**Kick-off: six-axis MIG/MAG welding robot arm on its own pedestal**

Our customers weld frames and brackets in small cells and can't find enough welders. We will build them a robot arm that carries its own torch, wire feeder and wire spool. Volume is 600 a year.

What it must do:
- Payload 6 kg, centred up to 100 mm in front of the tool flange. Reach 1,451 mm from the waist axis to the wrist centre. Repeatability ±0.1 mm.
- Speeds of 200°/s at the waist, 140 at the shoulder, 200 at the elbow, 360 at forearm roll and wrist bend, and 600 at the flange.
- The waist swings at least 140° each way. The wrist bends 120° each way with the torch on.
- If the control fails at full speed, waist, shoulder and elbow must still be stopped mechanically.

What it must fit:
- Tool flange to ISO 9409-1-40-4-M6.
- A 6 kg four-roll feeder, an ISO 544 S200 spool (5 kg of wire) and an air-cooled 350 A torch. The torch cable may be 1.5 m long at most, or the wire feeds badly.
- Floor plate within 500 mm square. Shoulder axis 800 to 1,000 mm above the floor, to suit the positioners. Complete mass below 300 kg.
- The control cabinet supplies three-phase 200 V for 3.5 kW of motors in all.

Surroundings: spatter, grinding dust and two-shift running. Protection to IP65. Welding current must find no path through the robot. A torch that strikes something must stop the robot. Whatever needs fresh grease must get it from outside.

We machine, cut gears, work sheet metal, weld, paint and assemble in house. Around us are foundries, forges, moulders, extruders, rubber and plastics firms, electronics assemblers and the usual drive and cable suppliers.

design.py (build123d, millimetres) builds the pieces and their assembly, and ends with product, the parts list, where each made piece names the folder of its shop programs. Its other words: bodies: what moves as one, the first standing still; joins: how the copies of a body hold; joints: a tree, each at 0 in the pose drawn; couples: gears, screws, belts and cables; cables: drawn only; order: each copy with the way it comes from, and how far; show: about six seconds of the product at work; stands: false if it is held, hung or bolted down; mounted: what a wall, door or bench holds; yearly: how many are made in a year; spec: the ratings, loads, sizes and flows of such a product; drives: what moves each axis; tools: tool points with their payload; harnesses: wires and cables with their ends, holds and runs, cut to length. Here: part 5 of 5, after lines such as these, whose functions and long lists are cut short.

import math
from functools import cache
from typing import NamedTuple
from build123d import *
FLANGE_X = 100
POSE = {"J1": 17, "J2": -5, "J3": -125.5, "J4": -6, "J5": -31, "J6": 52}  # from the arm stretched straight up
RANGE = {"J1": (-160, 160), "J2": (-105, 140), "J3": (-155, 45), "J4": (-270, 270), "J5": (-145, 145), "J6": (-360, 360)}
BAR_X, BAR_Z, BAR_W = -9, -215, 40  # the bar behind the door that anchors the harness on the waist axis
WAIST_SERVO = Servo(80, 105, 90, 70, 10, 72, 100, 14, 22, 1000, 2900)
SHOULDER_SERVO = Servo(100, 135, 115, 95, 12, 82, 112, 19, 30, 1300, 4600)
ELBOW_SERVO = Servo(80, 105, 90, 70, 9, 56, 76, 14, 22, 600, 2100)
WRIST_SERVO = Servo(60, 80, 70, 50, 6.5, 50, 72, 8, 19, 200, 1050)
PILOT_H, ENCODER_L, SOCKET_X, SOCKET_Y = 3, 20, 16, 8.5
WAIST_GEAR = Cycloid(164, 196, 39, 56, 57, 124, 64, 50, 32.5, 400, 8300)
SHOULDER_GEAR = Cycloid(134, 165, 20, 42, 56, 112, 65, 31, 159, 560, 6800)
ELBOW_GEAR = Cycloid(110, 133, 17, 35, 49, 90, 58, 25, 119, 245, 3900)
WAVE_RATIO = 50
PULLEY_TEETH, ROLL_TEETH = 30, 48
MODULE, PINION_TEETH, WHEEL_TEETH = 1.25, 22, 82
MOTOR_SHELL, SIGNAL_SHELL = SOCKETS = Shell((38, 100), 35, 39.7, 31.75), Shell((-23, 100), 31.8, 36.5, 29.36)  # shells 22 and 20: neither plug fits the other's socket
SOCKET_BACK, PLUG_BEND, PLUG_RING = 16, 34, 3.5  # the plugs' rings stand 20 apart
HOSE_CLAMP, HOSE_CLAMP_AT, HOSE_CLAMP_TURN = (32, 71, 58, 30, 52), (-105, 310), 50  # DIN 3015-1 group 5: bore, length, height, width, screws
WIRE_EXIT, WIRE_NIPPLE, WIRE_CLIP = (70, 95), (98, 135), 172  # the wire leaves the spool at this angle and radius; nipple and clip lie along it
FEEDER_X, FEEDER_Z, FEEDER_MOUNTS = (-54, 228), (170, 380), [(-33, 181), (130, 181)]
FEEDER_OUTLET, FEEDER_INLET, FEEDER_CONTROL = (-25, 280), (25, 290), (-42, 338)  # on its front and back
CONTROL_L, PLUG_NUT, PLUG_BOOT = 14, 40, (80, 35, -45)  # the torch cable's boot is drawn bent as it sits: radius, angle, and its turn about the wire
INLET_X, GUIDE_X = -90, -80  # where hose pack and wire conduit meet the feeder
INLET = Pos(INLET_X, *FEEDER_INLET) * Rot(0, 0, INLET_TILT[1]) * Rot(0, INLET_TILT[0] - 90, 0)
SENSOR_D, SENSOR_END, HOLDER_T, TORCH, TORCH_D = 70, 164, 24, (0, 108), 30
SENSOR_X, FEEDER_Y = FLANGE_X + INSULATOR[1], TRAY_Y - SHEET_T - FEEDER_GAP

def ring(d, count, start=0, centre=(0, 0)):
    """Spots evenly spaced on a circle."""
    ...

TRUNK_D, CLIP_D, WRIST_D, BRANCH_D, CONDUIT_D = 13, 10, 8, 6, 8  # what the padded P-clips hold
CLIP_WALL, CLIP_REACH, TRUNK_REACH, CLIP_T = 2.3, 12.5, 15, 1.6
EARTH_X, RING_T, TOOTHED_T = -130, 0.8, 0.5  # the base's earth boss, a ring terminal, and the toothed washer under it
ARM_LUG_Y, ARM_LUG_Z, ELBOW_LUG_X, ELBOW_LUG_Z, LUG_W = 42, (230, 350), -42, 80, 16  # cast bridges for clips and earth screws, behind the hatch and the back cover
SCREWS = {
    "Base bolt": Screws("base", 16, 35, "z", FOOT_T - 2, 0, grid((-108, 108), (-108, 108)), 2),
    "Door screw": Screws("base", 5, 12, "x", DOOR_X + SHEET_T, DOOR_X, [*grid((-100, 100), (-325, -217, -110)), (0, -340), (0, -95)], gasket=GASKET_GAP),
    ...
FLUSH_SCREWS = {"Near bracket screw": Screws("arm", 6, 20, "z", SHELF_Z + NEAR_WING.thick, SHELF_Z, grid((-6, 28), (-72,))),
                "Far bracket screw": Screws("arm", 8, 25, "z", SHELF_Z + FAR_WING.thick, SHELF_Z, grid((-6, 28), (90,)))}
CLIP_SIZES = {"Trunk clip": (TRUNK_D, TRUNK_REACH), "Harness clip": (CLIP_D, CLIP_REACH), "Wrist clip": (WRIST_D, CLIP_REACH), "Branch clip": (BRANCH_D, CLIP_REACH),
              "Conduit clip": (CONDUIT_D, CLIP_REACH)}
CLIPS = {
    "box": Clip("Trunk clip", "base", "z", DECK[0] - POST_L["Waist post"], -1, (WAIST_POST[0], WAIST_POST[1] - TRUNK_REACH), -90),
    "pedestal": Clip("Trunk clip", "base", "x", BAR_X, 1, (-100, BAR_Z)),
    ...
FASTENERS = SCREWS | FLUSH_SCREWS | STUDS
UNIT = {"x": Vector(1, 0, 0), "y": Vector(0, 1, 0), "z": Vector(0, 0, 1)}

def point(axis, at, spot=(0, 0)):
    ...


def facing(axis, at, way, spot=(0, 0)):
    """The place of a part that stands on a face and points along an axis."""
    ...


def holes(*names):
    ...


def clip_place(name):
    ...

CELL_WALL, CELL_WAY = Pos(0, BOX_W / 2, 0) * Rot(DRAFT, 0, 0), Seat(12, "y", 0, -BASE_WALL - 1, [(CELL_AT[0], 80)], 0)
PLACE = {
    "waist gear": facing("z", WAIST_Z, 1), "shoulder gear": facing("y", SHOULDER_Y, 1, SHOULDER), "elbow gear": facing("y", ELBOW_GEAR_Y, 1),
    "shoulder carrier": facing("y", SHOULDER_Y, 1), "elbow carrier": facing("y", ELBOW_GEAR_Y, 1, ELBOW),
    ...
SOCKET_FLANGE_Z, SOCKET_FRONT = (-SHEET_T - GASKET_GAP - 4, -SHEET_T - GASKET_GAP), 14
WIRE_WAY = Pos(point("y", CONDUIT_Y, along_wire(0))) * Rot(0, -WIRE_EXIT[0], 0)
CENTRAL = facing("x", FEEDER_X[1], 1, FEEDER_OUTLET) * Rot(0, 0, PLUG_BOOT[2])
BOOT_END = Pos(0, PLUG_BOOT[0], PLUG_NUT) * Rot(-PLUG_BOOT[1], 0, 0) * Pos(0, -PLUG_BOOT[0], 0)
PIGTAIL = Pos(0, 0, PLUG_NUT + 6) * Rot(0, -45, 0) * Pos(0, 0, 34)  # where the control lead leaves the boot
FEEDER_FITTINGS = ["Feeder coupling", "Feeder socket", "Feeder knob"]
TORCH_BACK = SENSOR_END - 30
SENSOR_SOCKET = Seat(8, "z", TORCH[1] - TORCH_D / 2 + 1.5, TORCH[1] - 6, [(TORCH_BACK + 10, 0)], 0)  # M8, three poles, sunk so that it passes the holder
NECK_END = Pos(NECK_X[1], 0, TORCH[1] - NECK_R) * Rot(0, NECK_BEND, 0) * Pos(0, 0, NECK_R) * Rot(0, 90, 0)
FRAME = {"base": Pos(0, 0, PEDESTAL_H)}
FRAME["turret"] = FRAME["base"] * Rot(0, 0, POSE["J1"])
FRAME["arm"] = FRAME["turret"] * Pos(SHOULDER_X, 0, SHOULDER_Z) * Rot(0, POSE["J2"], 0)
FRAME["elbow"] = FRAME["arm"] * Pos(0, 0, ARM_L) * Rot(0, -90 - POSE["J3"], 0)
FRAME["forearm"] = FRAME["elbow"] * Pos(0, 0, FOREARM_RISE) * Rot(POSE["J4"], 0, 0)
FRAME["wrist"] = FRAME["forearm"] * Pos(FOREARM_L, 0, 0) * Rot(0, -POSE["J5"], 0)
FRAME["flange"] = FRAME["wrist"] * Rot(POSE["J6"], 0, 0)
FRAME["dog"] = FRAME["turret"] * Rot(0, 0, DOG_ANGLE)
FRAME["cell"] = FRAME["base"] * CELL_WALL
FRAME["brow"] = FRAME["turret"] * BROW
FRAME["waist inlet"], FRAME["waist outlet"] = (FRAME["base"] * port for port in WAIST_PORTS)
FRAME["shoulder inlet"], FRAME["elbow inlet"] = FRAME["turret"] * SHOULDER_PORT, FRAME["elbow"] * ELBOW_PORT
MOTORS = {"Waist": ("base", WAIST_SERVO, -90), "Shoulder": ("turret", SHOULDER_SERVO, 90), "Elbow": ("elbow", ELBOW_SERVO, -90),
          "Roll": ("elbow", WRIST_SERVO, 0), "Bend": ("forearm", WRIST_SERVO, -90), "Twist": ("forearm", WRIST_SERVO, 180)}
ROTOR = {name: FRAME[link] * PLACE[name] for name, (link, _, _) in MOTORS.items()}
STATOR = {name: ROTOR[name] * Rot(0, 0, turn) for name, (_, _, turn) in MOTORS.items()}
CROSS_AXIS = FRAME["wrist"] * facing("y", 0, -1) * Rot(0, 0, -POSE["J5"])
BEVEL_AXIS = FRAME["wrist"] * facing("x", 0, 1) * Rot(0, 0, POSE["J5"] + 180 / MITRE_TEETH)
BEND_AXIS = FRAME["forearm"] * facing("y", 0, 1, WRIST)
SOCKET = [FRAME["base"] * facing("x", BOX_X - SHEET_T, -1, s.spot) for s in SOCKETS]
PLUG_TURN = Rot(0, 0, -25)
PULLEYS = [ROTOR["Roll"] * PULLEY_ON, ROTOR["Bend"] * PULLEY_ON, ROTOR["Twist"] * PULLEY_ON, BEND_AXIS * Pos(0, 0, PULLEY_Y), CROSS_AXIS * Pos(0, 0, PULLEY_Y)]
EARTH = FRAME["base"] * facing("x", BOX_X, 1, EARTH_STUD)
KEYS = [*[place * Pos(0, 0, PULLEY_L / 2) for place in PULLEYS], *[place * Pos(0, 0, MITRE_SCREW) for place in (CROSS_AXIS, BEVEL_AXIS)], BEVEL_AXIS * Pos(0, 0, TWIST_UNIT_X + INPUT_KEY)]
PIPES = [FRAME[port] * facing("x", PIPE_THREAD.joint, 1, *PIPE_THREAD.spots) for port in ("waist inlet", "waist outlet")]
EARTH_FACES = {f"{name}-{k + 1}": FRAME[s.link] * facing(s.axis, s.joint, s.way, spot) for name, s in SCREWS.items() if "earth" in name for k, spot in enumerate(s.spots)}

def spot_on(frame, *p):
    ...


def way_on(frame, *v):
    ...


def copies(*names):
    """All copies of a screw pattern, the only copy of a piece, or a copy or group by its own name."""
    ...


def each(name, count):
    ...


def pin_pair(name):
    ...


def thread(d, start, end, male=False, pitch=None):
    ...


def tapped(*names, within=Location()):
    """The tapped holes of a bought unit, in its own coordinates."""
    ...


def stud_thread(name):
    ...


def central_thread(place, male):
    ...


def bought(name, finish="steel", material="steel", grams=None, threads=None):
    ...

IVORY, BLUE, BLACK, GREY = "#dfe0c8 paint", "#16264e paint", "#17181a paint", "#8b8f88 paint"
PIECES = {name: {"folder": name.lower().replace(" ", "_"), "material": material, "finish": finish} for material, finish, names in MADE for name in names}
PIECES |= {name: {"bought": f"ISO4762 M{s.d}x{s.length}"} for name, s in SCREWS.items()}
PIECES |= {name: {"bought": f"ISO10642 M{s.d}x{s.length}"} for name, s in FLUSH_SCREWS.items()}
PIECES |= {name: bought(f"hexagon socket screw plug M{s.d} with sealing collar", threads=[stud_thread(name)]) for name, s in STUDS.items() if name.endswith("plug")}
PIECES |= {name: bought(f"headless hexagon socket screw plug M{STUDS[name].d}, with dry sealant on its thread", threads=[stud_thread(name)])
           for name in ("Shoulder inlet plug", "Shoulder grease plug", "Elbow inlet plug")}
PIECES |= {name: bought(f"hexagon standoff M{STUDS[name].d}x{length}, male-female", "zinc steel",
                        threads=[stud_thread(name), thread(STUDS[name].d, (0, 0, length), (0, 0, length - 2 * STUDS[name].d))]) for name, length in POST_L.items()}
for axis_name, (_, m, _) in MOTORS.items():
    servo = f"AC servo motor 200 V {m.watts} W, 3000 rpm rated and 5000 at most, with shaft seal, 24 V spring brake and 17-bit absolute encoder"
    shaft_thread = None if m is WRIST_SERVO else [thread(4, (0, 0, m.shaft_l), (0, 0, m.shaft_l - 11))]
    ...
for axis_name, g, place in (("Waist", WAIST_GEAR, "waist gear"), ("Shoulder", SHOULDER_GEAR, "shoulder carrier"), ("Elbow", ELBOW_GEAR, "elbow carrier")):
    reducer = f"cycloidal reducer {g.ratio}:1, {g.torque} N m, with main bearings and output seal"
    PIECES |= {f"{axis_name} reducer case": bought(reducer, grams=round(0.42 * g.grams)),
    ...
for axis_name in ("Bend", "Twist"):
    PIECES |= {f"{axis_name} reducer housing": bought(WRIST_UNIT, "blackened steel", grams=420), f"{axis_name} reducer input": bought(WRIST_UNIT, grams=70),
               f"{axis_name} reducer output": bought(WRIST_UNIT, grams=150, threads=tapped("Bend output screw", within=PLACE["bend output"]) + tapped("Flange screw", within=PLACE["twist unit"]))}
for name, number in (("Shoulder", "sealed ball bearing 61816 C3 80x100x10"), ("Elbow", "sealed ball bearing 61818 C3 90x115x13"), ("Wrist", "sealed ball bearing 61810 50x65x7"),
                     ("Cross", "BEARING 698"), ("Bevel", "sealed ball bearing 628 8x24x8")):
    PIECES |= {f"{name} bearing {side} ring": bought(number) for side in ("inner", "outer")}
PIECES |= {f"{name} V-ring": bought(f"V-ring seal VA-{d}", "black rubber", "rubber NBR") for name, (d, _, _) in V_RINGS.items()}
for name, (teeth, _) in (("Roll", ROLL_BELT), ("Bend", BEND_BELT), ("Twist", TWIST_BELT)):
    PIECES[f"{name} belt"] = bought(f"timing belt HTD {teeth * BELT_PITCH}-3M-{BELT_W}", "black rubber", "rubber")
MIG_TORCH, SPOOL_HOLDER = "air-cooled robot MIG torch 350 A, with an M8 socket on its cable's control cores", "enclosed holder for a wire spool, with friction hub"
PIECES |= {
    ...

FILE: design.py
    "Backup cell": bought("lithium thionyl chloride cell ER26500, size C, 3.6 V 8.5 Ah", grams=55),
    "Torch insulator": bought("insulating flange for ISO 9409-1-40-4-M6, phenolic laminate", "#3a2418 plastic", "bakelite"),
    "Insulating bush": bought("insulating bush for M6, 8x6 with collar, glass-epoxy", "#3a2418 plastic", "FR4"),
    "Insulating washer": bought("insulating washer 8x18x3, glass-epoxy", "#3a2418 plastic", "FR4"),
    "Rear lifting eye": bought("eye bolt DIN 580 M12", BLUE, threads=[stud_thread("Rear lifting eye")]),
    "Front lifting eye": bought("eye bolt DIN 580 M12", BLUE, threads=[stud_thread("Front lifting eye")]),
    "Spool case": bought(SPOOL_HOLDER, "black plastic", "ABS", 900, tapped("Spool hub screw", "Spool lid screw", within=PLACE["spool"])),
    "Spool lid": bought("lid of the " + SPOOL_HOLDER, "black plastic", "ABS", 260),
    "Spool hub": bought("hub of the " + SPOOL_HOLDER, "black plastic", "PA6"), "Spool spacer": bought("45 mm spacer for S200 spools", "black plastic", "PA6"),
    "Spool brake ring": bought("felt friction ring 43x62", "grey fabric", "felt"),
    "Wire spool": bought("spool ISO 544 S200 of welding wire G3Si1 1.0 mm, 5 kg", "copper", grams=5300),
    "Wire feeder": bought("four-roll robot wire feeder 42 V 100 W with gas valve", "#2b1512 paint", "aluminium", 6000,
                          [*tapped("Feeder screw", "Far feeder screw", *FEEDER_FITTINGS), central_thread(CENTRAL, True)]),
    "Feeder grip": bought("press-in recessed grip 118x28", "#8b8f88 plastic", "PA6"),
    **{name: bought(what, "chrome", "brass", threads=[stud_thread(name)])
       for name, what in zip(FEEDER_FITTINGS, ("self-sealing quick coupling DN5, M14x1.5", "M12 panel socket, 4 poles", "thumb screw M6"))},
    "Central plug": bought("central torch plug EN 60974-12, with nut, boot and control lead", "black plastic", "PA6", 180, [central_thread(Location(), False)]),
    "Shock sensor": bought("torch shock sensor for ISO 9409-1-40-4-M6, 24 V break contact", "#3b3d3c paint", "aluminium", 650, tapped("Holder screw")),
    "Torch body": bought(MIG_TORCH, "black plastic", "brass", 420), "Torch neck": bought(MIG_TORCH, "black plastic", "copper", 240),
    "Gas nozzle": bought(MIG_TORCH, "blackened steel", "copper"), "Contact tip": bought(MIG_TORCH, "copper", "copper"),
    "Nozzle insulator": bought(MIG_TORCH, "#b9b4a4 plastic", "ceramic"),
}
SOCKET_PIECES = [("Base socket", "Socket gasket", "Angled plug"), ("Signal socket", "Signal gasket", "Signal plug")]
for s, names, (size, insert, contacts) in zip(SOCKETS, SOCKET_PIECES, ((22, 41, "14 size 16 and 27 size 20"), (20, 27, "27 size 20"))):
    PIECES |= zip(names, (
        bought(f"circular socket MIL-C-26482 {size}-{insert}, {contacts} solder contacts, keyed, with nut plate", "aluminium", "aluminium", 55,
               [thread(s.d, (0, 0, SOCKET_FRONT), (0, 0, 3), True, 1.5), *[thread(3, *[(*spot, z) for z in SOCKET_FLANGE_Z[::-1]]) for spot in s.corners]]),
        bought(f"flange gasket for a shell {size} socket", "black rubber", "rubber NBR"),
        bought(f"circular plug MIL-C-26482 {size}-{insert}, with 90 degree shell and cable clamp", "chrome", "aluminium", 140, [thread(s.d, (0, 0, 4), (0, 0, SOCKET_FRONT), pitch=1.5)])))


def motor(name, *more):
    return [f"{name} {part}" for part in ("stator", "brake", "encoder", *more)]


def rings(name, k=1):
    return [f"{name} bearing outer ring-{k}", f"{name} bearing inner ring-{k}"]


CLIP_PIECES = [c.piece for c in CLIPS.values()]
CLIP_COPIES = {name: (f"{c.piece}-{CLIP_PIECES[:k].count(c.piece)}", f"Clip screw-{k}") for k, (name, c) in enumerate(CLIPS.items(), 1)}
WASHERS = dict(zip(copies("Shoulder carrier screw", "Elbow carrier screw"), each("Carrier washer", 14))) | dict(zip(EARTH_FACES, each("Earth washer", len(EARTH_FACES) + 1)[1:]))
SPINNING = {
    "waist rotor": copies("Waist rotor", "Waist pinion", "Pinion washer", "Waist pinion screw"),
    "waist input": copies("Waist reducer input", "Waist wheel", "Waist wheel screw"),
    "shoulder rotor": copies("Shoulder rotor", "Shoulder reducer input", "Shoulder pinion screw"),
    "elbow rotor": copies("Elbow rotor", "Elbow reducer input", "Elbow pinion screw"),
    "roll rotor": copies("Roll rotor", "Pulley-1", "Shaft key-1", "Pulley set screw-1"),
    "roll input": copies("Roll reducer input", "Roll pulley", "Roll pulley screw"),
    "bend rotor": copies("Bend rotor", "Pulley-2", "Shaft key-2", "Pulley set screw-2"),
    "bend input": copies("Bend reducer input", "Pulley-4", "Shaft key-4", "Pulley set screw-4"),
    "twist rotor": copies("Twist rotor", "Pulley-3", "Shaft key-3", "Pulley set screw-3"),
    "cross shaft": copies("Cross shaft", "Pulley-5", "Shaft key-5", "Pulley set screw-5", "Mitre gear-1", "Shaft key-6", "Mitre set screw-1", "Mitre shim-1", *each("Cross bearing inner ring", 2)),
    "twist input": copies("Twist reducer input", "Bevel shaft", "Shaft key-8", "Mitre gear-2", "Shaft key-7", "Mitre set screw-2", "Mitre shim-2", "Bevel bearing inner ring"),
    "spool": copies("Wire spool", "Spool hub", "Spool spacer"),
}


def link(frames, *names):
    """The pieces named, with the screws, washers, studs and clips that stand on these frames."""
    fasteners = copies(*[name for name, s in FASTENERS.items() if s.link in frames])
    fasteners += [WASHERS[screw] for screw in fasteners if screw in WASHERS]
    fasteners += [copy for name, pair in CLIP_COPIES.items() if CLIPS[name].link in frames for copy in pair]
    return copies(*names) + [copy for copy in fasteners if not any(copy in body for body in SPINNING.values())]


TORCH_PARTS = ["Torch body", "Torch neck", "Nozzle insulator", "Gas nozzle", "Contact tip"]
BUSHES = each("Insulating bush", 8)
BODIES = {
    "base": copies("Pedestal sole", "Pedestal column", "Pedestal top", "Base"),
    "turret": link(["turret", "dog", "brow", "shoulder inlet"], "Turret", "Cable tube", "Index plate", "Stop dog", "Turret cover", "Near cheek", "Far cheek", "Motor cup", "Drum cover", "Cable cover",
                   *each("Cheek dowel", 4), *pin_pair("Cup"), *motor("Shoulder"), "Waist reducer carrier", "Shoulder reducer case", "Shoulder O-ring",
                   "Shoulder bearing inner ring", "Waist carrier O-ring", "Shoulder motor O-ring", *each("Cheek gasket", 2), *each("Cheek plug", 6), "Branch grommet", "Harness grommet",
                   "Turret gasket", "Port O-ring-1", "Far notch grommet", "Near notch grommet", "Support sleeve", "Shoulder V-ring"),
    "arm": link(["arm"], "Lower arm", "Ear cover", "Hatch", "Elbow cap", "Near bracket", "Far bracket", "Spool arm", "Spool case", "Spool lid", "Elbow sleeve", "Elbow V-ring", "Hose clamp",
                "Shoulder reducer carrier", "Elbow reducer carrier", "Shoulder bearing outer ring", "Elbow bearing inner ring", *each("Hub dowel", 2),
                "Shoulder carrier O-ring", "Elbow carrier O-ring", "Hatch gasket", "Ear gasket", *each("Cap dowel", 2), "Spool brake ring", "Conduit post"),
    "elbow": link(["elbow", "elbow inlet"], "Elbow housing", "Motor ring", "Elbow nose", "Back cover", "Roll plate", "Cable liner", "Ring dowel", *motor("Elbow"), *motor("Roll"),
                  "Elbow reducer case", "Elbow O-ring", "Port O-ring-2", "Elbow bearing outer ring", "Roll reducer housing", "Roll belt", "Elbow motor O-ring", "Back gasket", *each("Nut bar", 2),
                  "Elbow saddle", "Feeder tray", "Wire feeder", "Feeder grip", "Central plug", *BUSHES[:4], *each("Insulating washer", 4), *each("Bumper core", 2), *each("Bumper tyre", 2), *pin_pair("Nose")),
    "forearm": link(["forearm"], "Forearm tube", "Wrist fork", *each("Fork cover", 2), *each("Motor plate", 2), *motor("Bend"), *motor("Twist"), "Bend belt", "Twist belt",
                    "Roll reducer output", "Bend reducer housing", "Wrist bearing outer ring", *each("Fork gasket", 2), "Fork dowel", "Harness anchor"),
    "wrist": link(["wrist"], "Wrist body", "Wrist trunnion", "Wrist V-ring", "Bend reducer output", "Twist reducer housing", "Wrist bearing inner ring", *each("Cross bearing outer ring", 2),
                  "Bevel bearing outer ring", "Bevel spring", "Bevel spacer", *each("Wrist dowel", 2)),
    "flange": link(["flange"], "Tool flange", "Twist reducer output", "Torch insulator", *BUSHES[4:], "Shock sensor", "Torch holder", *TORCH_PARTS),
    **SPINNING,
}
JOINS = [[*copies(a, b), how] for how, pairs in {
    "weld": [("Pedestal sole", "Pedestal column"), ("Pedestal top", "Pedestal column"), ("Harness bar", "Pedestal column"), ("Earth stud", "Connector plate")],
    "clamp": [("Torch holder", "Torch body")],
    # Dowels, keys, the shaft seal and the bearings' inner rings grip by their makers' tolerances, and are drawn at their nominal sizes
    "press": [("Cable tube", "Turret"), ("Tube seal", "Gear case"), *[(pin, "Turret") for pin in each("Cheek dowel", 4)], *[(pin, "Near cheek") for pin in pin_pair("Cup")],
              *[(pin, "Shoulder reducer carrier") for pin in each("Hub dowel", 2)], *[(pin, "Elbow reducer carrier") for pin in each("Cap dowel", 2)],
              *zip(each("Cheek plug", 6), ["Near cheek"] * 3 + ["Far cheek"] * 3),
              ("Branch grommet", "Near cheek"), ("Harness grommet", "Far cheek"), ("Shoulder V-ring", "Support sleeve"), ("Elbow V-ring", "Elbow sleeve"), ("Wrist V-ring", "Wrist trunnion"),
              ("Feeder grip", "Wire feeder"), ("Stop pin", "Base"), ("Stop sleeve", "Stop pin"), ("Fork dowel", "Forearm tube"), ("Ring dowel", "Elbow housing"), *[(plug, "Base") for plug in each("Foot plug", 2) + each("Pipe seal", 2)],
              *[(pin, seat) for name, seat in (("Base", "Pedestal top"), ("Wrist", "Wrist body")) for pin in each(f"{name} dowel", 2)], *[(pin, "Elbow housing") for pin in pin_pair("Nose")],
              *zip(each("Shaft key", 8), ("Roll rotor", "Bend rotor", "Twist rotor", "Bend reducer input", "Cross shaft", "Cross shaft", "Bevel shaft", "Twist reducer input")),
              *zip(rings("Shoulder") + rings("Elbow") + rings("Wrist"), ("Lower arm", "Support sleeve", "Elbow housing", "Elbow sleeve", "Wrist fork", "Wrist trunnion")),
              ("Bevel bearing inner ring", "Bevel shaft"), *zip(rings("Cross") + rings("Cross", 2), ("Wrist trunnion", "Cross shaft") * 2)],
}.items() for a, b in pairs]


def robot_axis(name, on, moves, *axis):
    return {"name": name, "type": "hinge", "on": on, "moves": moves, "at": spot_on(moves), "axis": way_on(moves, *axis), "range": [end - POSE[name] for end in RANGE[name]]}


def shaft(body, on, frame):
    return {"name": body, "type": "hinge", "on": on, "moves": body, "at": spot_on(frame), "axis": way_on(frame, 0, 0, 1)}


JOINTS = [
    # A torch beside the flange limits the wrist's axes together, which single ranges can't say. Interference zones of the controller, in force for jogging too, keep J5 within 135,
    # short of the shock sensor meeting the fork; J5 within 70 while the torch lies inside the bend, as its cable then kinks on the fork, which the torch meets at 120;
    # and J4 + J6 within one turn each way, as its cable still reaches further on, but bends sharply at the torch. The cable is a wearing part.
    robot_axis("J1", "base", "turret", 0, 0, 1), robot_axis("J2", "turret", "arm", 0, 1, 0), robot_axis("J3", "arm", "elbow", 0, -1, 0),
    robot_axis("J4", "elbow", "forearm", 1, 0, 0), robot_axis("J5", "forearm", "wrist", 0, -1, 0), robot_axis("J6", "wrist", "flange", 1, 0, 0),
    *[shaft(f"{name.lower()} rotor", on, ROTOR[name]) for name, (on, _, _) in MOTORS.items()],
    shaft("waist input", "base", FRAME["base"] * PLACE["waist gear"]), shaft("roll input", "elbow", FRAME["elbow"] * PLACE["roll unit"]),
    shaft("bend input", "forearm", BEND_AXIS), shaft("cross shaft", "wrist", CROSS_AXIS), shaft("twist input", "wrist", BEVEL_AXIS),
    shaft("spool", "arm", FRAME["arm"] * PLACE["spool"]),
]


def geared(follows, drive, ratio, *between, **more):
    return {"follows": follows, "drive": drive, "ratio": ratio, "between": copies(*between), **more}


def belted(follows, drive, belt, *between):
    return {"follows": follows, "drive": drive, "between": copies(*between), "belt": f"{belt}-1"}


COUPLES = [
    geared("waist input", "J1", -WAIST_GEAR.ratio, "Waist reducer input", "Waist reducer carrier", unit=True),
    geared("waist rotor", "waist input", -WHEEL_TEETH / PINION_TEETH, "Waist pinion", "Waist wheel"),
    geared("shoulder rotor", "J2", SHOULDER_GEAR.ratio, "Shoulder reducer input", "Shoulder reducer carrier", unit=True),
    geared("elbow rotor", "J3", ELBOW_GEAR.ratio, "Elbow reducer input", "Elbow reducer carrier", unit=True),
    geared("roll input", "J4", -WAVE_RATIO, "Roll reducer input", "Roll reducer output", unit=True),
    belted("roll rotor", "roll input", "Roll belt", "Pulley-1", "Roll pulley"),
    geared("bend input", "J5", WAVE_RATIO, "Bend reducer input", "Bend reducer output", unit=True),
    belted("bend rotor", "bend input", "Bend belt", "Pulley-2", "Pulley-4"),
    geared("twist input", "J6", -WAVE_RATIO, "Twist reducer input", "Twist reducer output", unit=True),
    geared("cross shaft", "twist input", -1, "Mitre gear-1", "Mitre gear-2"),
    belted("twist rotor", "cross shaft", "Twist belt", "Pulley-3", "Pulley-5"),  # this motor also turns by J5's own angle, to hold J6 still
]


def drive(joint, name, ratio, efficiency, speed, **more):
    """Rated: the motor's torque at 3000 rpm through the gearing. The reducers bear twice that when starting."""
    rated = round(MOTORS[name][1].watts / (100 * math.pi) * ratio * efficiency)
    return {"joint": joint, "by": copies(f"{name} stator", f"{name} rotor"), "rated": rated, "peak": 2 * rated, "speed": speed, "brake": True, **more}


DRIVES = [drive("J1", "Waist", WAIST_GEAR.ratio * WHEEL_TEETH / PINION_TEETH, 0.8, 200), drive("J2", "Shoulder", SHOULDER_GEAR.ratio, 0.85, 140),
          drive("J3", "Elbow", ELBOW_GEAR.ratio, 0.85, 200), drive("J4", "Roll", WAVE_RATIO * ROLL_TEETH / PULLEY_TEETH, 0.6, 360),
          drive("J5", "Bend", WAVE_RATIO, 0.6, 360), drive("J6", "Twist", WAVE_RATIO, 0.55, 600, **{"with": "J5"})]


# ---------------------------------------------------------------- order of assembly
def put(frame, side, travel, *names):
    """These pieces come from a side ("+z", "-y", ...) of a link."""
    return {"put": copies(*names), "from": way_on(frame, *UNIT[side[1]] * int(side[0] + "1")), "travel": travel}


def led_in(frame, name, *moves):
    return {"put": copies(name), "path": [[math.hypot(*move) * c for c in way_on(frame, *move)] for move in moves]}


def screw_in(*names):
    return [put(s.link, "-+"[s.way > 0] + s.axis, s.length + 3, name) for name, s in zip(names, holes(*names))]


def group(name, first, *steps):
    return {"group": name, "steps": [{"put": copies(*first)}, *steps]}


def laid_on(name):
    return {"put": copies(name), "in_place": "wound"}


def clip_steps(*names):
    return [put(CLIPS[name].link, "-+"[CLIPS[name].way > 0] + CLIPS[name].axis, 12, copy) for name in names for copy in CLIP_COPIES[name]]


def on_washers(*names):
    return [step for screwed in screw_in(*names) for step in (screwed | {"put": [WASHERS[copy] for copy in screwed["put"]]}, screwed)]


def through_door(move, *names):
    """These pieces come in by the pedestal's door; move leads from their place to its height and width."""
    return [led_in("base", name, *move, (260, 0, 0)) for name in names]


def key_step(k):
    return put(KEYS[k - 1], "+x", 6, f"Shaft key-{k}")


def pulley_steps(k):
    return [key_step(k), put(PULLEYS[k - 1], "+z", 20, f"Pulley-{k}"), put(PULLEYS[k - 1], "+x", 12, f"Pulley set screw-{k}")]


def unit(name, *parts):
    return [f"{name} reducer {part}" for part in parts or ("housing", "output", "input")]


ORDER = [
    {"put": copies("Pedestal sole")}, put("base", "+z", 50, "Pedestal column"), put("base", "+z", 230, "Harness bar"), *screw_in("Rear lifting eye", "Front lifting eye"),
    put("base", "+x", 15, "Eye nut-1", "Eye nut-2"), put("base", "-x", 15, "Eye nut-3", "Eye nut-4"), put("base", "+z", 50, "Pedestal top"),
    put("base", "+z", 20, *each("Base dowel", 2)), put("base", "+z", 50, "Base"), *screw_in("Base bolt", "Air port plug"), put("base", "+z", 60, "Stop pin"), put("base", "+z", 40, "Stop sleeve"),
    put("base", "+z", 20, *each("Foot plug", 2)), put("cell", "+y", 20, "Cell case"), *screw_in("Cell case screw"), put("cell", "+z", 55, "Backup cell"), put("cell", "+z", 20, "Cell cap"),

    group("waist reducer", unit("Waist", "case", "carrier", "input"), put("base", "-z", 30, "Waist O-ring"), put("base", "-z", 30, "Waist wheel"), *screw_in("Waist wheel screw")),
    group("waist motor", motor("Waist", "rotor"), put("base", "+z", 30, "Waist motor O-ring", "Waist pinion"), put("base", "+z", 20, "Pinion washer"), *screw_in("Waist pinion screw")),
    group("waist drive", ["Gear case"], put("base", "-z", 20, "Tube seal"), put("base", "+z", 90, "@waist reducer"), *screw_in("Waist case screw"),
          put("base", "-z", 50, "@waist motor"), *screw_in("Waist motor screw", "Waist post")),
    put("base", "+z", 200, "@waist drive"), *screw_in("Gear case screw"),
    *[put(place, "+z", 35, f"{name}-{k}") for k, place in enumerate(PIPES, 1) for name in ("Pipe seal", "Grease pipe")], *screw_in("Waist inlet plug", "Waist grease plug"),

    group("turret", ["Turret"], put("turret", "+z", 130, "Cable tube"),
          put("turret", "+z", 20, *each("Cheek dowel", 4)), put("turret", "+z", 30, "Near cheek", "Far cheek"), *screw_in("Cheek screw"),
          put("turret", "+z", 20, "Index plate"), *screw_in("Index plate screw", "Rear buffer", "Front buffer", "Turret plug"), put("turret", "-z", 25, "Waist carrier O-ring"),
          put("turret", "+y", 12, *each("Cheek plug", 3), "Port O-ring-1"), put("turret", "-y", 12, *each("Cheek plug", 6)[3:]), *screw_in("Shoulder inlet plug")),
    put("turret", "+z", 130, "@turret"), *screw_in("Waist carrier screw", "Waist vent plug", "Clip post"),
    put("turret", "+z", 7, "Turret gasket"),

    group("shoulder reducer", unit("Shoulder", "case", "carrier"), put("turret", "-y", 30, "Shoulder O-ring"), put("turret", "-y", 40, "Motor cup"), *screw_in("Shoulder case screw"),
          put("arm", "+y", 15, "Shoulder carrier O-ring", *each("Hub dowel", 2))),
    group("arm", ["Lower arm"], put("arm", "-y", 120, "@shoulder reducer"), *on_washers("Shoulder carrier screw"), *screw_in("Shoulder grease plug", "Arm plug")),
    put("turret", "+z", 220, "@arm"), *screw_in("Cup screw"), put("turret", "-y", 25, *pin_pair("Cup")),
    group("shoulder support", ["Support sleeve"], put("turret", "-y", 30, "Shoulder V-ring"), put("turret", "-y", 30, *rings("Shoulder"))),
    put("turret", "+y", 40, "@shoulder support"), *screw_in("Shoulder sleeve screw"),
    group("shoulder motor", motor("Shoulder", "rotor"), put("turret", "+y", 40, "Shoulder motor O-ring", "Shoulder reducer input"), *screw_in("Shoulder pinion screw")),
    put("turret", "-y", 140, "@shoulder motor"), *screw_in("Shoulder motor screw"),

    group("roll motor", motor("Roll", "rotor"), put("elbow", "+x", 30, "Roll plate"), put("elbow", "+x", 20, *each("Nut bar", 2)), *screw_in("Roll motor screw"), *pulley_steps(1)),
    group("roll drive", ["Elbow nose"], put("elbow", "+x", 50, *unit("Roll")), *screw_in("Roll unit screw"), put("elbow", "-x", 20, "Roll pulley"),
          *screw_in("Roll pulley screw", "Roll standoff"), put("elbow", "-x", 30, "@roll motor"), laid_on("Roll belt"), *screw_in("Roll plate screw"),
          put("elbow", "-x", 100, "Cable liner"), *screw_in("Liner screw")),
    group("elbow", ["Elbow housing"], put("elbow", "+y", 15, "Ring dowel"), put("elbow", "+x", 15, *pin_pair("Nose")), put("elbow", "+x", 140, "@roll drive"),
          *screw_in("Nose screw", "Elbow inlet plug")),
    group("elbow reducer", unit("Elbow", "case", "carrier"), put("elbow", "-y", 30, "Elbow O-ring"), put("elbow", "+y", 15, *each("Cap dowel", 2)), put("elbow", "-y", 40, "Motor ring"),
          put("elbow", "-y", 10, "Port O-ring-2")),
    group("cap", ["Elbow cap"], put("arm", "-y", 35, "Elbow carrier O-ring")),
    put("arm", "+z", 260, "@elbow"), put("arm", "+y", 80, "@elbow reducer"), *screw_in("Elbow case screw"),
    put("arm", "+y", 40, "@cap"), *screw_in("Elbow cap screw"), *on_washers("Elbow carrier screw"), *screw_in("Elbow grease plug"),
    group("elbow motor", motor("Elbow", "rotor"), put("elbow", "+y", 40, "Elbow motor O-ring", "Elbow reducer input"), *screw_in("Elbow pinion screw")),
    put("arm", "-y", 230, "@elbow motor"), put("arm", "-y", 190, "Elbow motor screw"),
    group("elbow support", ["Elbow sleeve"], put("arm", "+y", 30, "Elbow V-ring"), put("arm", "+y", 30, *rings("Elbow"))),
    put("arm", "-y", 80, "@elbow support"), *screw_in("Elbow sleeve screw"),
    *[put("elbow", "+y", 50, f"Bumper core-{k}", f"Bumper tyre-{k}") for k in (1, 2)], *screw_in("Bumper screw"),

    put("forearm", "+x", 40, "Forearm tube"), *screw_in("Tube screw"), put("forearm", "+x", 15, "Fork dowel"),
    group("fork", ["Wrist fork"], put("forearm", "-x", 20, "Harness anchor"), *screw_in("Anchor screw"), *clip_steps("forearm"), *on_washers("Fork earth screw")),
    put("forearm", "+x", 80, "@fork"), led_in("forearm", "Fork screw", (210, 0, 0), (0, 0, 120)), led_in("forearm", "Fork plug", (12, 0, 0), (0, 0, 120)),
    group("wrist", ["Wrist body"], put("wrist", "+y", 20, *each("Wrist dowel", 2)), *screw_in("Mitre grease plug")),
    put("forearm", "+x", 110, "@wrist"), put("forearm", "+y", 50, *unit("Bend")), *screw_in("Bend unit screw", "Bend output screw"),
    group("cross shaft", ["Cross shaft"], put("wrist", "+y", 60, *rings("Cross", 2))),
    group("trunnion", ["Wrist trunnion"], put("wrist", "+y", 30, *rings("Wrist")), put("wrist", "+y", 30, "Wrist V-ring"),
          put("wrist", "-y", 60, "@cross shaft"), put("wrist", "+y", 30, *rings("Cross")),
          put("wrist", "+y", 20, "Mitre shim-1"), key_step(6), put("wrist", "+y", 20, "Mitre gear-1"), put(CROSS_AXIS, "+x", 10, "Mitre set screw-1")),
    put("wrist", "-y", 70, "@trunnion"), *screw_in("Trunnion screw"),
    group("bevel", ["Bevel shaft"], put("wrist", "-x", 30, *rings("Bevel")), put("wrist", "-x", 20, "Mitre shim-2"), key_step(7), put("wrist", "-x", 20, "Mitre gear-2"),
          put(BEVEL_AXIS, "+x", 10, "Mitre set screw-2")),
    put("wrist", "+x", 70, "@bevel"), put("wrist", "+x", 40, "Bevel spring"), put("wrist", "+x", 40, "Bevel spacer"),
    group("twist drive", unit("Twist"), key_step(8)),
    put("wrist", "+x", 70, "@twist drive"), *screw_in("Twist unit screw"), put("flange", "+x", 20, "Tool flange"), *screw_in("Flange screw"),
    group("bend motor", motor("Bend", "rotor"), put("forearm", "+y", 30, "Motor plate-1"), *screw_in("Bend motor screw"), *pulley_steps(2)),
    group("twist motor", motor("Twist", "rotor"), put("forearm", "-y", 30, "Motor plate-2"), *screw_in("Twist motor screw"), *pulley_steps(3)),
    *pulley_steps(4), *pulley_steps(5), put("forearm", "+y", 120, "@bend motor"), put("forearm", "-y", 120, "@twist motor"),
    laid_on("Bend belt"), laid_on("Twist belt"), *screw_in("Bend plate screw", "Twist plate screw"),
    put("turret", "+y", 12, "Branch grommet"), put("turret", "-y", 12, "Harness grommet"),
    *through_door([(0, 0, -190)], *CLIP_COPIES["box"]), *through_door([], *CLIP_COPIES["waist"]),
    *through_door([(30, 0, 0), (0, 60, 0)], *CLIP_COPIES["pedestal"], WASHERS["Pedestal earth screw-1"], "Pedestal earth screw"),
    *clip_steps("turret", "shoulder", "cheek", "arm", "beam", "ear", "elbow", "roll"), *on_washers("Base earth screw", "Arm earth screw", "Elbow earth screw"),

    group("connector plate", ["Connector plate"], put("base", "+x", 20, "Earth stud"), put("base", "+x", 20, "Socket gasket", "Signal gasket"), put("base", "+x", 30, "Base socket", "Signal socket"),
          *screw_in("Socket screw", "Spare port plug", "Board post"),
          put("base", "+x", 20, "Earth washer", *each("Spare port nut", 2)), put("base", "+x", 20, "Encoder board", "Earth nut"), *screw_in("Board screw")),
    put("base", "-x", 20, "Connector gasket"), put("base", "-x", 50, "@connector plate"), *screw_in("Connector plate screw"), put("base", "-x", 20, "Angled plug", "Signal plug"),
    put("turret", "+z", 10, "Far notch grommet", "Near notch grommet"), led_in("turret", "Turret cover", (0, 0, 32), (-170, 0, 0)),
    *[led_in("turret", copy, (0, 0, 22), (math.copysign(200, x), 0, 0)) for copy, (x, _) in zip(copies("Turret cover screw"), SCREWS["Turret cover screw"].spots)],
    put("base", "+x", 20, "Door gasket"), put("base", "+x", 20, "Pedestal door"), *screw_in("Door screw"),
    put("turret", "-y", 80, "Cheek gasket-1", "Ear gasket"), put("turret", "+y", 20, "Cheek gasket-2", "Hatch gasket"), put("elbow", "-x", 20, "Back gasket"),
    put("forearm", "+y", 20, "Fork gasket-1"), put("forearm", "-y", 20, "Fork gasket-2"),
    put("turret", "-y", 80, "Drum cover"), put("turret", "+y", 40, "Cable cover"), put("arm", "+y", 20, "Hatch"), put("arm", "-y", 30, "Ear cover"),
    put("elbow", "-x", 30, "Back cover"), put("forearm", "+y", 30, "Fork cover-1"), put("forearm", "-y", 30, "Fork cover-2"),
    *screw_in("Drum cover screw", "Cable cover screw", "Hatch screw", "Ear cover screw", "Back cover screw", "Bend cover screw", "Twist cover screw"),
    put("dog", "+x", 30, "Stop dog"), *screw_in("Stop dog screw"),

    put("arm", "-y", 30, "Near bracket"), put("arm", "+y", 30, "Far bracket"), *[led_in("arm", name, (0, 0, 40), (-150, 0, 0)) for name in FLUSH_SCREWS], *screw_in("Shelf screw"),
    group("spool holder", ["Spool arm"], put("arm", "+y", 20, "Spool case"), put("arm", "+y", 20, "Conduit post"), *screw_in("Spool hub screw", "Conduit post screw"), *clip_steps("conduit")),
    put("arm", "+y", 30, "@spool holder"), *screw_in("Spool arm screw"), *[put("arm", "+y", 130, name) for name in ("Spool hub", "Wire spool", "Spool spacer", "Spool brake ring")],
    put("arm", "+y", 30, "Spool lid"), *screw_in("Spool lid screw"),
    put("elbow", "+z", 30, "Elbow saddle"), put("elbow", "+z", 30, "Feeder tray"), *screw_in("Tray screw"), put("elbow", "-y", 10, *BUSHES[:2]), put("elbow", "+y", 10, *BUSHES[2:4]),
    put("elbow", "+y", 10, *each("Insulating washer", 2)), put("elbow", "-y", 10, *each("Insulating washer", 4)[2:]),
    group("feeder", ["Wire feeder"], put("elbow", "-y", 15, "Feeder grip"), *screw_in(*FEEDER_FITTINGS)),
    put("elbow", "+x", 240, "@feeder"), *screw_in("Feeder screw", "Far feeder screw"), put("elbow", "+x", 30, "Central plug"),
    put("arm", "-y", 30, "Hose clamp"), *screw_in("Hose clamp screw"),
    put("flange", "+x", 20, "Torch insulator"), put("flange", "+x", 20, "Shock sensor"), put("flange", "+x", 60, *BUSHES[4:]), *screw_in("Sensor screw"),
    put("flange", "+x", 20, "Torch holder"), *screw_in("Holder screw"),
    put("flange", "+x", 70, *TORCH_PARTS), *screw_in("Torch clamp screw"),
]

# ---------------------------------------------------------------- wiring
# The control cabinet is a machine of its own. Through the two sockets in the base it supplies:
#   motor rails  six servo amplifiers, 3 x 200 V: J1 5.3 A, J2 6.8 A, J3 3.4 A, J4 to J6 1.3 A each (twice that when starting); U, V, W and PE from the motor socket
#   brake rail   24 V, six outputs of 0.3 to 0.7 A, beside each motor's wires; the two-channel stop circuit drops them with the amplifiers' contactors
#   encoder rail 5 V, 0.45 A, and six RS-485 pairs, from the signal socket through the encoder board, which earths their screens (FG)
# With the 5 V off, the backup cell keeps the turn counters: 3.3 V at 0.5 mA for 23 months. The encoders report a low cell, which is changed with the power on.
# The welding source, also a machine of its own, supplies 350 A, gas and the feeder's 42 V, 2.5 A through the hose pack.
# The shock sensor's 24 V break contact goes back along the torch cable and the hose pack to the stop circuit.
ENCODER_NETS = [["+5V", "GND", f"E{k}A", f"E{k}B", "VBAT", "FG"] for k in range(1, 7)]
TRUNK_NETS = ["+5V_IN", "GND"] * 2 + [net for nets in ENCODER_NETS for net in nets[2:4]] + ["FG"] * 2
BOARD_PLUGS = {"J1": (-28, 16), "J2": (7, 12), "J3": (29, 12)}
MOTOR_WIRES = {WAIST_SERVO: (18, 5.3, 0.6), SHOULDER_SERVO: (18, 6.8, 0.7), ELBOW_SERVO: (20, 3.4, 0.5), WRIST_SERVO: (24, 1.3, 0.3)}  # gauge, motor amps, brake amps
SOCKET_PINS, HEAVY_PINS = ([*ring(6.8, 4, 45), *ring(16.6, 10), *ring(26.8, 27)], [*ring(22, 16), *ring(13, 9), *ring(4.5, 2)]), 14
COLOURS = ["red", "black", "orange", "brown", "blue", "white", "green", "yellow", "violet", "grey", "pink"]


def socket_end(k, count):
    pins = {str(n + 1): spot_on(SOCKET[k], *pin, -SOCKET_BACK) for n, pin in enumerate(SOCKET_PINS[k][:count])}
    return {"on": f"{SOCKET_PIECES[k][0]}-1", "by": "solder", "at": spot_on(SOCKET[k], 0, 0, -SOCKET_BACK), "out": way_on(SOCKET[k], 0, 0, -1), "pins": pins}


def motor_ends(*axes):
    """The power plugs (M) and the encoder plugs (E) of these axes' motors."""
    ends = {}
    for k in axes:
        name, (_, m, _) = list(MOTORS.items())[k - 1]
        for kind, side, plug in (("M", 1, "Micro-Fit 2x3" if m is WRIST_SERVO else "Mini-Fit 2x3"), ("E", -1, "JST PH 6")):
            ends[f"{kind}{k}"] = {"on": f"{name} encoder-1", "by": plug, "at": spot_on(STATOR[name], SOCKET_X, side * SOCKET_Y, -m.brake - ENCODER_L / 2),
                                  "out": way_on(STATOR[name], 1, 0, 0), "row": way_on(STATOR[name], 0, 1, 0), "keyed": "numbered sleeve and length of lead"}
    return ends


def earth_end(screw, *out):
    """A ring terminal under this screw; out: the way its wire leaves, on the screw's link."""
    face, on = EARTH_FACES[screw], SCREWS[screw[:-2]].link
    return {"on": screw, "by": "ring M4", "at": spot_on(face, 0, 0, TOOTHED_T), "out": way_on(on, *out), "row": way_on(face, 0, 0, 1)}


def clip_holds(*names):
    places = {name: FRAME[CLIPS[name].link] * clip_place(name) for name in names}
    return {f"{name} clip": hold(place, (0, 0, CLIP_SIZES[CLIPS[name].piece][0] / 2 + CLIP_WALL), (0, 1, 0), by=CLIP_COPIES[name][0]) for name, place in places.items()}


def hold(frame, at, along, **by):
    return {**by, "at": spot_on(frame, *at), "along": way_on(frame, *along)}


def past(frame, *points):
    return [spot_on(frame, *p) for p in points]


def pair_half(name, rows, frame, at, out, other, keyed):
    """One half of an inline pair: Micro-Fit for motors and brakes, DF11 for encoders."""
    return {"by": f"{'Micro-Fit' if name[0] == 'M' else 'DF11'} 2x{rows}", "body": frame, "at": spot_on(frame, *at), "out": way_on(frame, *out), "row": way_on(frame, 1, 0, 0),
            "keyed": keyed, "after": "Twist plate screw-1", "mates": f"{other}.{name} pair"}


def shoulder_pairs(way, other):
    """Above the shoulder, between the two clips behind the hatch."""
    return {f"{name} pair": pair_half(name, 6, "arm", (x, y, sum(ARM_LUG_Z) / 2), (0, 0, way), other, "like pairs have their genders reversed")
            for name, (x, y, _) in SHOULDER_PARTINGS.items()}

def elbow_pairs(way, other, *names):
    """Behind the elbow's back cover. These plugs pass the roll reducer's liner, so the wrist comes off with its harness."""
    return {f"{name} pair": pair_half(name, 4 if name[1] == "4" else 3, "elbow", point("y", 5.5, ELBOW_PARTINGS[name][:2]), (0, way, 0), other, "like pairs have their genders reversed")
            for name in names}


def tails(clip, partings, names=None):
    return [[f"{clip} clip", partings[name][2], f"{name} pair"] for name in names or partings]


def motor_leads(k, m):
    gauge, amps, brake_amps = MOTOR_WIRES[m]
    leads = [(f"{phase}{k}", f"AWG{gauge} PTFE flex 600 V {colour}", amps) for phase, colour in zip("UVW", ("red", "white", "black"))]
    return leads + [("PE", f"AWG{gauge} PTFE flex green-yellow", 0), (f"BRAKE{k}", "AWG24 PTFE flex orange", brake_amps), ("0V", "AWG24 PTFE flex blue", brake_amps)]


def encoder_cable(k, start, end):
    """A and B are a twisted pair, and the screen's drain wire takes the sixth pin. start, end: a plug, and the number of its pins before these."""
    cores = [[net, str(start[1] + n), str(end[1] + n), colour, 0.07] for n, (net, colour) in enumerate(zip(ENCODER_NETS[k - 1], COLOURS[:5] + ["drain"]), 1)]
    return {"kind": "3x2x0.08 twisted-pair screened robot cable", "d": 3.5, "from": start[0], "to": end[0], "cores": cores}


SHOULDER_PARTINGS = {"M34": (-12, 40, 60), "M56": (12, 40, 60), "E34": (-9, 56, 60), "E56": (9, 56, 60)}  # x, y, length of the tails
ELBOW_PARTINGS = {"M4": (-35, 105, 42), "E4": (-35, 118, 56), "M5": (-49, 105, 40), "E5": (-49, 118, 54), "M6": (-62, 105, 42), "E6": (-62, 118, 58)}  # x, z, length
WRIST_PAIRS = ["M5", "E5", "M6", "E6"]
# Each loom is finished on the bench, with all its plugs on, and is changed by itself.
LOOMS = {
    "Base harness": {
        "after": "Twist plate screw-1",
        "ends": {"motor socket": socket_end(0, 38), "J2": {"board": "Encoder board-1", "ref": "J2"}, "J3": {"board": "Encoder board-1", "ref": "J3"},
                 "plate earth": {"on": "Earth stud-1", "by": "ring M4", "at": spot_on(EARTH, 0, 0, 5), "out": [0, 0, -1], "row": [1, 0, 0]},
                 **{f"base earth {k}": earth_end(f"Base earth screw-{k}", 0, 1, 0) for k in (1, 2, 3)},
                 "pedestal earth": earth_end("Pedestal earth screw-1", 0, 0, -1), "arm earth": earth_end("Arm earth screw-1", 0, 0, 1),
                 **motor_ends(1, 2), **shoulder_pairs(-1, "Arm harness")},
        "holds": {"plate fork": hold("base", (-108, 16, 70), (1, -0.5, 0)), "earth fork": hold("base", (-108, -22, 92), (1, -0.3, -1)),
                  "shoulder fork": hold("turret", (80, -116, 320), (2, -1, 1.5)), **clip_holds("box", "pedestal", "waist", "turret", "shoulder", "cheek", "arm")},
        "runs": [
            ["motor socket", 85, "plate fork"], ["J2", 68, "plate fork"], ["J3", 66, "plate fork"], ["plate earth", 130, *past("base", (-160, -46, 92), (-140, 0, 78)), "plate fork"],
            # this loop lets the connector plate be laid aside
            {"via": ["plate fork", 230, *past("base", (-62, -14, 80), (-52, -62, 84), (-80, -70, 56), (-62, -62, 28)), "box clip"], "cover": "ties"},
            ["box clip", 130, *past("base", (-72, -46, 40)), "earth fork"], *[["earth fork", length, f"base earth {k}"] for k, length in enumerate((34, 38, 51), 1)],
            ["box clip", 125, *past("base", (30, -58, 28)), "M1"], ["box clip", 125, *past("base", (40, -62, 22)), "E1"],
            {"via": ["box clip", 280, *past("base", (14, -72, -10), (6, -92, -110)), "pedestal clip"], "cover": "ties"},
            ["pedestal clip", 70, *past("base", (-4, -114, BAR_Z - 32)), "pedestal earth"],
            {"via": ["pedestal clip", 185, *past("base", (0, -50, BAR_Z - 62)), "waist clip"], "cover": "ties"},
            # 460 of these two runs lie along J1, so its 160 degrees twist them by 350 degrees a metre
            {"via": ["waist clip", 545, *past("base", (0, 2, 0), (0, 2, 190)), *past("turret", (0, 0, 240), (5, 26, 272)), "turret clip"], "cover": "braid"},
            {"via": ["waist clip", 525, *past("base", (0, -8, 0), (2, -8, 190)), *past("turret", (2, -6, 240), (6, -20, 264)), "shoulder clip"], "cover": "braid"},
            ["shoulder clip", 135, *past("turret", (11, -70, 265), (20, -96, 276), (48, -108, 298)), "shoulder fork"],
            ["shoulder fork", 90, *past("turret", (104, -150, 342)), "M2"], ["shoulder fork", 95, *past("turret", (94, -150, 342)), "E2"],
            ["turret clip", 120, *past("turret", (11, 99, 265), (20, 128, 280)), "cheek clip"],
            {"via": ["cheek clip", 365, *past("turret", (75, 130, 362), (100, 100, 400)), *past("arm", (0, 68, 40), (0, 58, 120)), "arm clip"], "cover": "braid"},
            ["arm clip", 47, *past("arm", (9, 46, ARM_LUG_Z[0] + 24)), "arm earth"], *tails("arm", SHOULDER_PARTINGS)]},
    "Arm harness": {
        "after": "Twist plate screw-1",
        "ends": {"arm earth": earth_end("Arm earth screw-2", 0, 0, -1), "elbow earth": earth_end("Elbow earth screw-1", 0, 0, 1), **motor_ends(3), **shoulder_pairs(1, "Base harness"),
                 **elbow_pairs(-1, "M4 lead", "M4"), **elbow_pairs(-1, "E4 lead", "E4"), **elbow_pairs(-1, "Wrist harness", *WRIST_PAIRS)},
        "holds": clip_holds("beam", "ear", "elbow"),
        "runs": [
            ["beam clip", 47, *past("arm", (9, 46, ARM_LUG_Z[1] - 24)), "arm earth"], *tails("beam", SHOULDER_PARTINGS),
            {"via": ["beam clip", 250, *past("arm", (5, 30, 400), (12, -30, 440), (12, -80, 485)), "ear clip"], "cover": "ties"},
            {"via": ["ear clip", 360, *past("arm", (36, -96, 590), (50, -94, 650), (20, -80, 668)), *past("elbow", (-14, -50, 8), (-40, -27, 34)), "elbow clip"], "cover": "braid"},
            ["elbow clip", 150, *past("elbow", (-20, -26, 112), (8, -26, 70)), "M3"], ["elbow clip", 138, *past("elbow", (-28, -22, 108), (-8, -26, 70)), "E3"],
            ["elbow clip", 41, *past("elbow", (-45, -10, 98)), "elbow earth"], *tails("elbow", ELBOW_PARTINGS)]},
    # The roll motor gets these two leads on the bench, and takes them into the elbow.
    **{f"{name} lead": {"after": "Liner screw-1", "ends": {name: motor_ends(4)[name], **elbow_pairs(1, "Arm harness", name)},
                        "runs": [[name, length, *past("elbow", (-4, 38, z)), f"{name} pair"]]} for name, length, z in (("M4", 85, 96), ("E4", 100, 110))},
    # It is clipped to the fork on the bench, and its tail is drawn through tube and liner as the fork goes on.
    "Wrist harness": {
        "after": "Anchor screw-1",
        "ends": {"elbow earth": earth_end("Elbow earth screw-2", 0, 0, 1), "fork earth": earth_end("Fork earth screw-1", 0, 0, -1), **motor_ends(5, 6),
                 **elbow_pairs(1, "Arm harness", *WRIST_PAIRS)},
        "holds": {"twist fork": hold("forearm", (432, 12, -6), (1, 0.5, 0.2)), "bend fork": hold("forearm", (510, -26, 38), (1, -0.2, 0)), **clip_holds("roll", "forearm")},
        "runs": [
            ["roll clip", 41, *past("elbow", (-45, 21, 98)), "elbow earth"], *tails("roll", ELBOW_PARTINGS, WRIST_PAIRS),
            # along J4, with one loose turn round the axis inside the tube
            {"via": ["roll clip", 550, *past("elbow", (-25, 24, 52), (60, 0, 48), (110, 0, 40), (187, 0, 40)),
                     *past("forearm", (235, 24, 8), (262, 6, 36), (290, -32, 14), (328, -18, -18)), "forearm clip"], "cover": "braid"},
            ["forearm clip", 42, "fork earth"], ["forearm clip", 58, *past("forearm", (412, 2, -9)), "twist fork"], ["twist fork", 48, "M6"], ["twist fork", 53, "E6"],
            ["forearm clip", 145, *past("forearm", (418, -5, -2), (455, -15, 34)), "bend fork"], ["bend fork", 70, "M5"], ["bend fork", 53, "E5"]]},
}
# The cabinet's earth ends on the base, which hands it on to the connector plate and the pedestal. A second wire goes from casting to casting up to the fork: 0.05 ohm in all.
BONDS = {"Base harness": [("motor socket.1", "base earth 1.1"), ("base earth 2.1", "plate earth.1"), ("base earth 3.1", "pedestal earth.1"), ("motor socket.2", "arm earth.1")],
         "Arm harness": [("arm earth.1", "elbow earth.1")], "Wrist harness": [("elbow earth.1", "fork earth.1")]}
for name, bonds in BONDS.items():
    LOOMS[name]["wires"] = [["PE", *ends, "AWG16 PTFE flex green-yellow"] for ends in bonds]
heavy_pins, light_pins = iter(range(3, HEAVY_PINS + 1)), iter(range(HEAVY_PINS + 1, len(SOCKET_PINS[0]) + 1))


def legs(kind, k):
    """The looms that an axis's motor (M) or encoder (E) lines run in, each with the end that they reach and the number of pins before theirs."""
    shoulder = [("Base harness", f"{kind}{34 if k < 5 else 56} pair", 6 * (1 - k % 2))] * (k > 2)
    elbow = [("Arm harness", f"{kind}{k} pair", 0)] * (k > 3)
    return shoulder + elbow + [(("Base harness", "Base harness", "Arm harness", f"{kind}4 lead", "Wrist harness", "Wrist harness")[k - 1], f"{kind}{k}", 0)]


for k, (_, m, _) in enumerate(MOTORS.values(), 1):
    for n, (net, kind, load) in enumerate(motor_leads(k, m), 1):
        start = f"motor socket.{next(light_pins if 'AWG24' in kind else heavy_pins)}"
        for name, end, before in legs("M", k):
            LOOMS[name].setdefault("wires", []).append([net, start, f"{end}.{before + n}", kind, load])
            start = f"{end}.{before + n}"
    start = ("J2", 6 * (k - 1)) if k < 3 else ("J3", 6 * (k - 3))
    for name, *end in legs("E", k):
        LOOMS[name].setdefault("cables", []).append(encoder_cable(k, start, end))
        start = end

STOP_CORES = [["STOP_A", "1", "1", "brown", 0.02], ["STOP_B", "3", "3", "blue", 0.02]]


def lines(start, end, *kinds):
    """The hoses and the control cable of a pack, each with its diameter. Of the control cable's cores only those of the stop circuit are listed"""
    *hoses, control = [{"kind": kind, "d": d, "from": start, "to": end} for kind, d in kinds]
    return [*hoses, control | {"cores": STOP_CORES}]


def leaving(on, by, place):
    return {"on": on, "by": by, "at": spot_on(place), "out": way_on(place, 0, 0, 1)}


HARNESSES = [
    *[{"name": name, **loom} for name, loom in LOOMS.items()],
    {"name": "Backup lead", "after": "Cell cap-1",
     "ends": {"cell": {"on": "Cell case-1", "by": "lead", "at": spot_on("cell", *point("y", 0, *CELL_WAY.spots)), "out": way_on("cell", 0, -1, 0)},
              "board": {"board": "Encoder board-1", "ref": "J4"}},
     "runs": [{"via": ["cell", 260, *past("base", (-125, 54, 60), (-85, 40, 25), (-110, -25, 22)), "board"], "cover": "twisted"}],
     "wires": [["CELL", "cell.1", "board.1", "AWG24 red", 0.001], ["GND", "cell.2", "board.2", "AWG24 black", 0.001]]},
    {"name": "Signal trunk", "after": "Board screw-1", "ends": {"signal socket": socket_end(1, len(TRUNK_NETS)), "board": {"board": "Encoder board-1", "ref": "J1"}},
     "runs": [{"via": ["signal socket", 75, *past("base", (-146, -25, 82)), "board"], "cover": "twisted"}],
     "wires": [[net, f"signal socket.{n + 1}", f"board.{n + 1}", f"AWG26 PTFE {COLOURS[n % len(COLOURS)]}", 0.25] for n, net in enumerate(TRUNK_NETS)]},
    {"name": "Torch cable",
     "ends": {"feeder": leaving("Central plug-1", "mould", FRAME["elbow"] * CENTRAL * BOOT_END),
              "torch": {"on": "Torch body-1", "by": "mould", "at": spot_on("flange", TORCH_BACK, *TORCH), "out": way_on("flange", -1, 0, 0)}},
     "runs": [{"via": ["feeder", 1200, *past("elbow", (490, 60, 350), (720, 170, 440), (880, 190, 470), (890, 110, 390), (800, -20, 220)), "torch"], "cover": "spiral"}],
     "wires": [["WELD", "feeder.2", "torch.2", "50 mm2 flex black"]],
     "cables": lines("feeder", "torch", ("black PTFE hose round the wire's liner", 10), ("black PU gas hose", 8), ("2x0.25 robot cable", 5))},
    # It is plugged to the feeder, and the clamp on the spool arm takes its weight and pull. Beyond its loop it hangs from the cell's swing boom, by a spring balancer
    {"name": "Hose pack", "after": "Hose clamp screw-1",
     "ends": {"feeder": leaving("Wire feeder-1", "mould", FRAME["elbow"] * INLET),
              "boom": {"by": "open", "body": "arm", "at": spot_on("arm", -480, 177, 790), "out": way_on("arm", 0.75, 0, -0.65)}},
     "holds": {"clamp": hold(FRAME["arm"] * PLACE["hose clamp"], (0, 0, HOSE_CLAMP[2] / 2), (0, 1, 0), by="Hose clamp-1")},
     "runs": [{"via": ["feeder", 910, *past("arm", (-10, -20, 1030), (-100, -90, 930), (-110, -50, 640), (-40, 130, 420)), "clamp",
                       750, *past("arm", (-205, 177, 240), (-295, 177, 335), (-330, 177, 520), (-360, 177, 645)), "boom"], "cover": "sleeve"}],
     "wires": [["WELD", "feeder.2", "boom.2", "70 mm2 flex black"]],
     "cables": lines("feeder", "boom", ("black PU gas hose", 14), ("black PU air hose", 14), ("4x1.5 robot cable", 9), ("12x0.5 robot cable", 9))},
    {"name": "Control lead",
     "ends": {"feeder": leaving("Feeder socket-1", "M12 4", FRAME["elbow"] * facing("x", FEEDER_X[1] + CONTROL_L, 1, FEEDER_CONTROL)),
              "boot": leaving("Central plug-1", "lead", FRAME["elbow"] * CENTRAL * PIGTAIL)},
     "runs": [["feeder", 240, *past("elbow", (370, -62, 352), (385, -80, 320)), "boot"]],
     "cables": [{"kind": "2x0.25 robot cable", "d": 5, "from": "feeder", "to": "boot", "cores": STOP_CORES}]},
    {"name": "Sensor lead",
     "ends": {"sensor": {"on": "Shock sensor-1", "by": "lead", "at": spot_on("flange", SENSOR_X + 26, 0, SENSOR_D / 2 + 3), "out": way_on("flange", 0, 0, 1)},
              "torch": {"on": "Torch body-1", "by": "M8 3", "at": spot_on("flange", *SENSOR_SOCKET.spots[0], SENSOR_SOCKET.mouth), "out": way_on("flange", 0, 0, -1)}},
     "runs": [["sensor", 29, "torch"]], "cables": [{"kind": "2x0.25 PUR sensor cable", "d": 3.5, "from": "sensor", "to": "torch", "cores": STOP_CORES}]},
    *[{"name": name,
       "ends": {"plug": {"on": f"{SOCKET_PIECES[k][0]}-1", "drawn": f"{SOCKET_PIECES[k][2]}-1", "by": f"M40 {len(SOCKET_PINS[k])}", "at": spot_on(SOCKET[k] * PLUG_TURN, 0, PLUG_BEND + 16, PLUG_BEND + 40),
                         "out": way_on(SOCKET[k] * PLUG_TURN, 0, 1, 0)},
                "cabinet": {"by": "open", "at": [-320 - 30 * k, 340, 12], "out": [0.25, -1, 0]}},
       "runs": [["plug", 675 + 35 * k, [-275 - 22 * k, 150 - 42 * k, 200], "cabinet"]], "cables": [{"kind": f"{name.lower()} to the cabinet", "d": d, "from": "plug", "to": "cabinet"}]}
      for k, (name, d) in enumerate((("Motor cable", 20), ("Signal cable", 16)))],
]
# the welding wire's conduit, from the spool to the feeder; the wire in it isn't drawn
CABLES = [{"d": CONDUIT_D, "finish": "#2a4fb0 plastic", "through": [[frame, spot_on(frame, *at), way_on(frame, *way)] for frame, at, way in (
    *[("arm", spot_on(WIRE_WAY, 0, 0, length), way_on(WIRE_WAY, 0, 0, 1)) for length in (WIRE_NIPPLE[1] - 15, WIRE_CLIP + 8)],
    ("arm", (-380, 160, 525), (-1, -0.2, 0)), ("arm", (-480, 150, 460), (0, 0, -1)),
    ("arm", (-355, 140, 356), (1, -0.1, -0.2)), ("arm", (-175, 40, 385), (0.5, -0.4, 0.8)), ("arm", (-150, -25, 620), (0, -0.2, 1)), ("arm", (-150, -62, 880), (0.2, 0, 1)),
    ("elbow", (-188, -45, 246), (0.6, 0.1, 0.8)), ("elbow", (GUIDE_X, *FEEDER_OUTLET), (1, 0, 0)))]}]

CYCLE = [
    ((-33, 17, 18, -13, -5, 26), 0, 1),  # over the start of the seam
    ((-38, 23, 18, 13, -2, 5), 0, 0.4),  # down to it
    ((-24, 16, 8, 18, 5, 1), -25, 0.6), ((-9, 15, 5, 19, 11, 0), -50, 0.6), ((5, 19, 9, 20, 15, -3), -75, 0.6),  # a straight fillet, 800 long
    ((11, 23, 17, -16, -4, -6), -75, 0.6),  # the torch turns about its tip at the corner
    ((5, 41, 43, -10, -11, -19), -100, 0.8),  # a second fillet, outward
    ((30, 12, 32, -45, 35, -70), -100, 1),  # up, to show the nozzle to the reamer
    ((0, 0, 0, 0, 0, 0), -100, 1),
]
SHOW = [{"move": dict(zip(POSE, angles), spool=spool), "seconds": seconds, "steady": spool != before[1]} for before, (angles, spool, seconds) in zip(CYCLE[:1] + CYCLE, CYCLE)]

product = {
    "name": "Six-axis MIG welding robot arm", "yearly": 600,
    "pieces": PIECES, "bodies": BODIES, "joins": JOINS, "joints": JOINTS, "couples": COUPLES, "drives": DRIVES,
    "tools": [{"on": "Tool flange-1", "at": spot_on("flange", FLANGE_X, 0, 0), "payload_kg": 6}],
    "order": ORDER, "harnesses": HARNESSES, "cables": CABLES, "show": SHOW,
    "stands": False, "mounted": ["Pedestal sole-1"],
    # Covers, sockets and the pedestal's door have gaskets, and the turret cover's notches grommets. Each joint's gaps end on its reducer's output seal and, at J2, J3 and J5, on a V-ring.
    "spec": {"grams": 260000, "volts": 200, "watts": sum(m.watts for _, m, _ in MOTORS.values()), "ip": 65, "mates": [["Tool flange-1", "PCD 40"]],
             "flows": [{"of": "shielding gas", "bar": 0.2, "in": spot_on("flange", TORCH_BACK + 3, *TORCH), "out": spot_on(FRAME["flange"] * NECK_END, 6, 0, 45), "bore": 2}]},
}
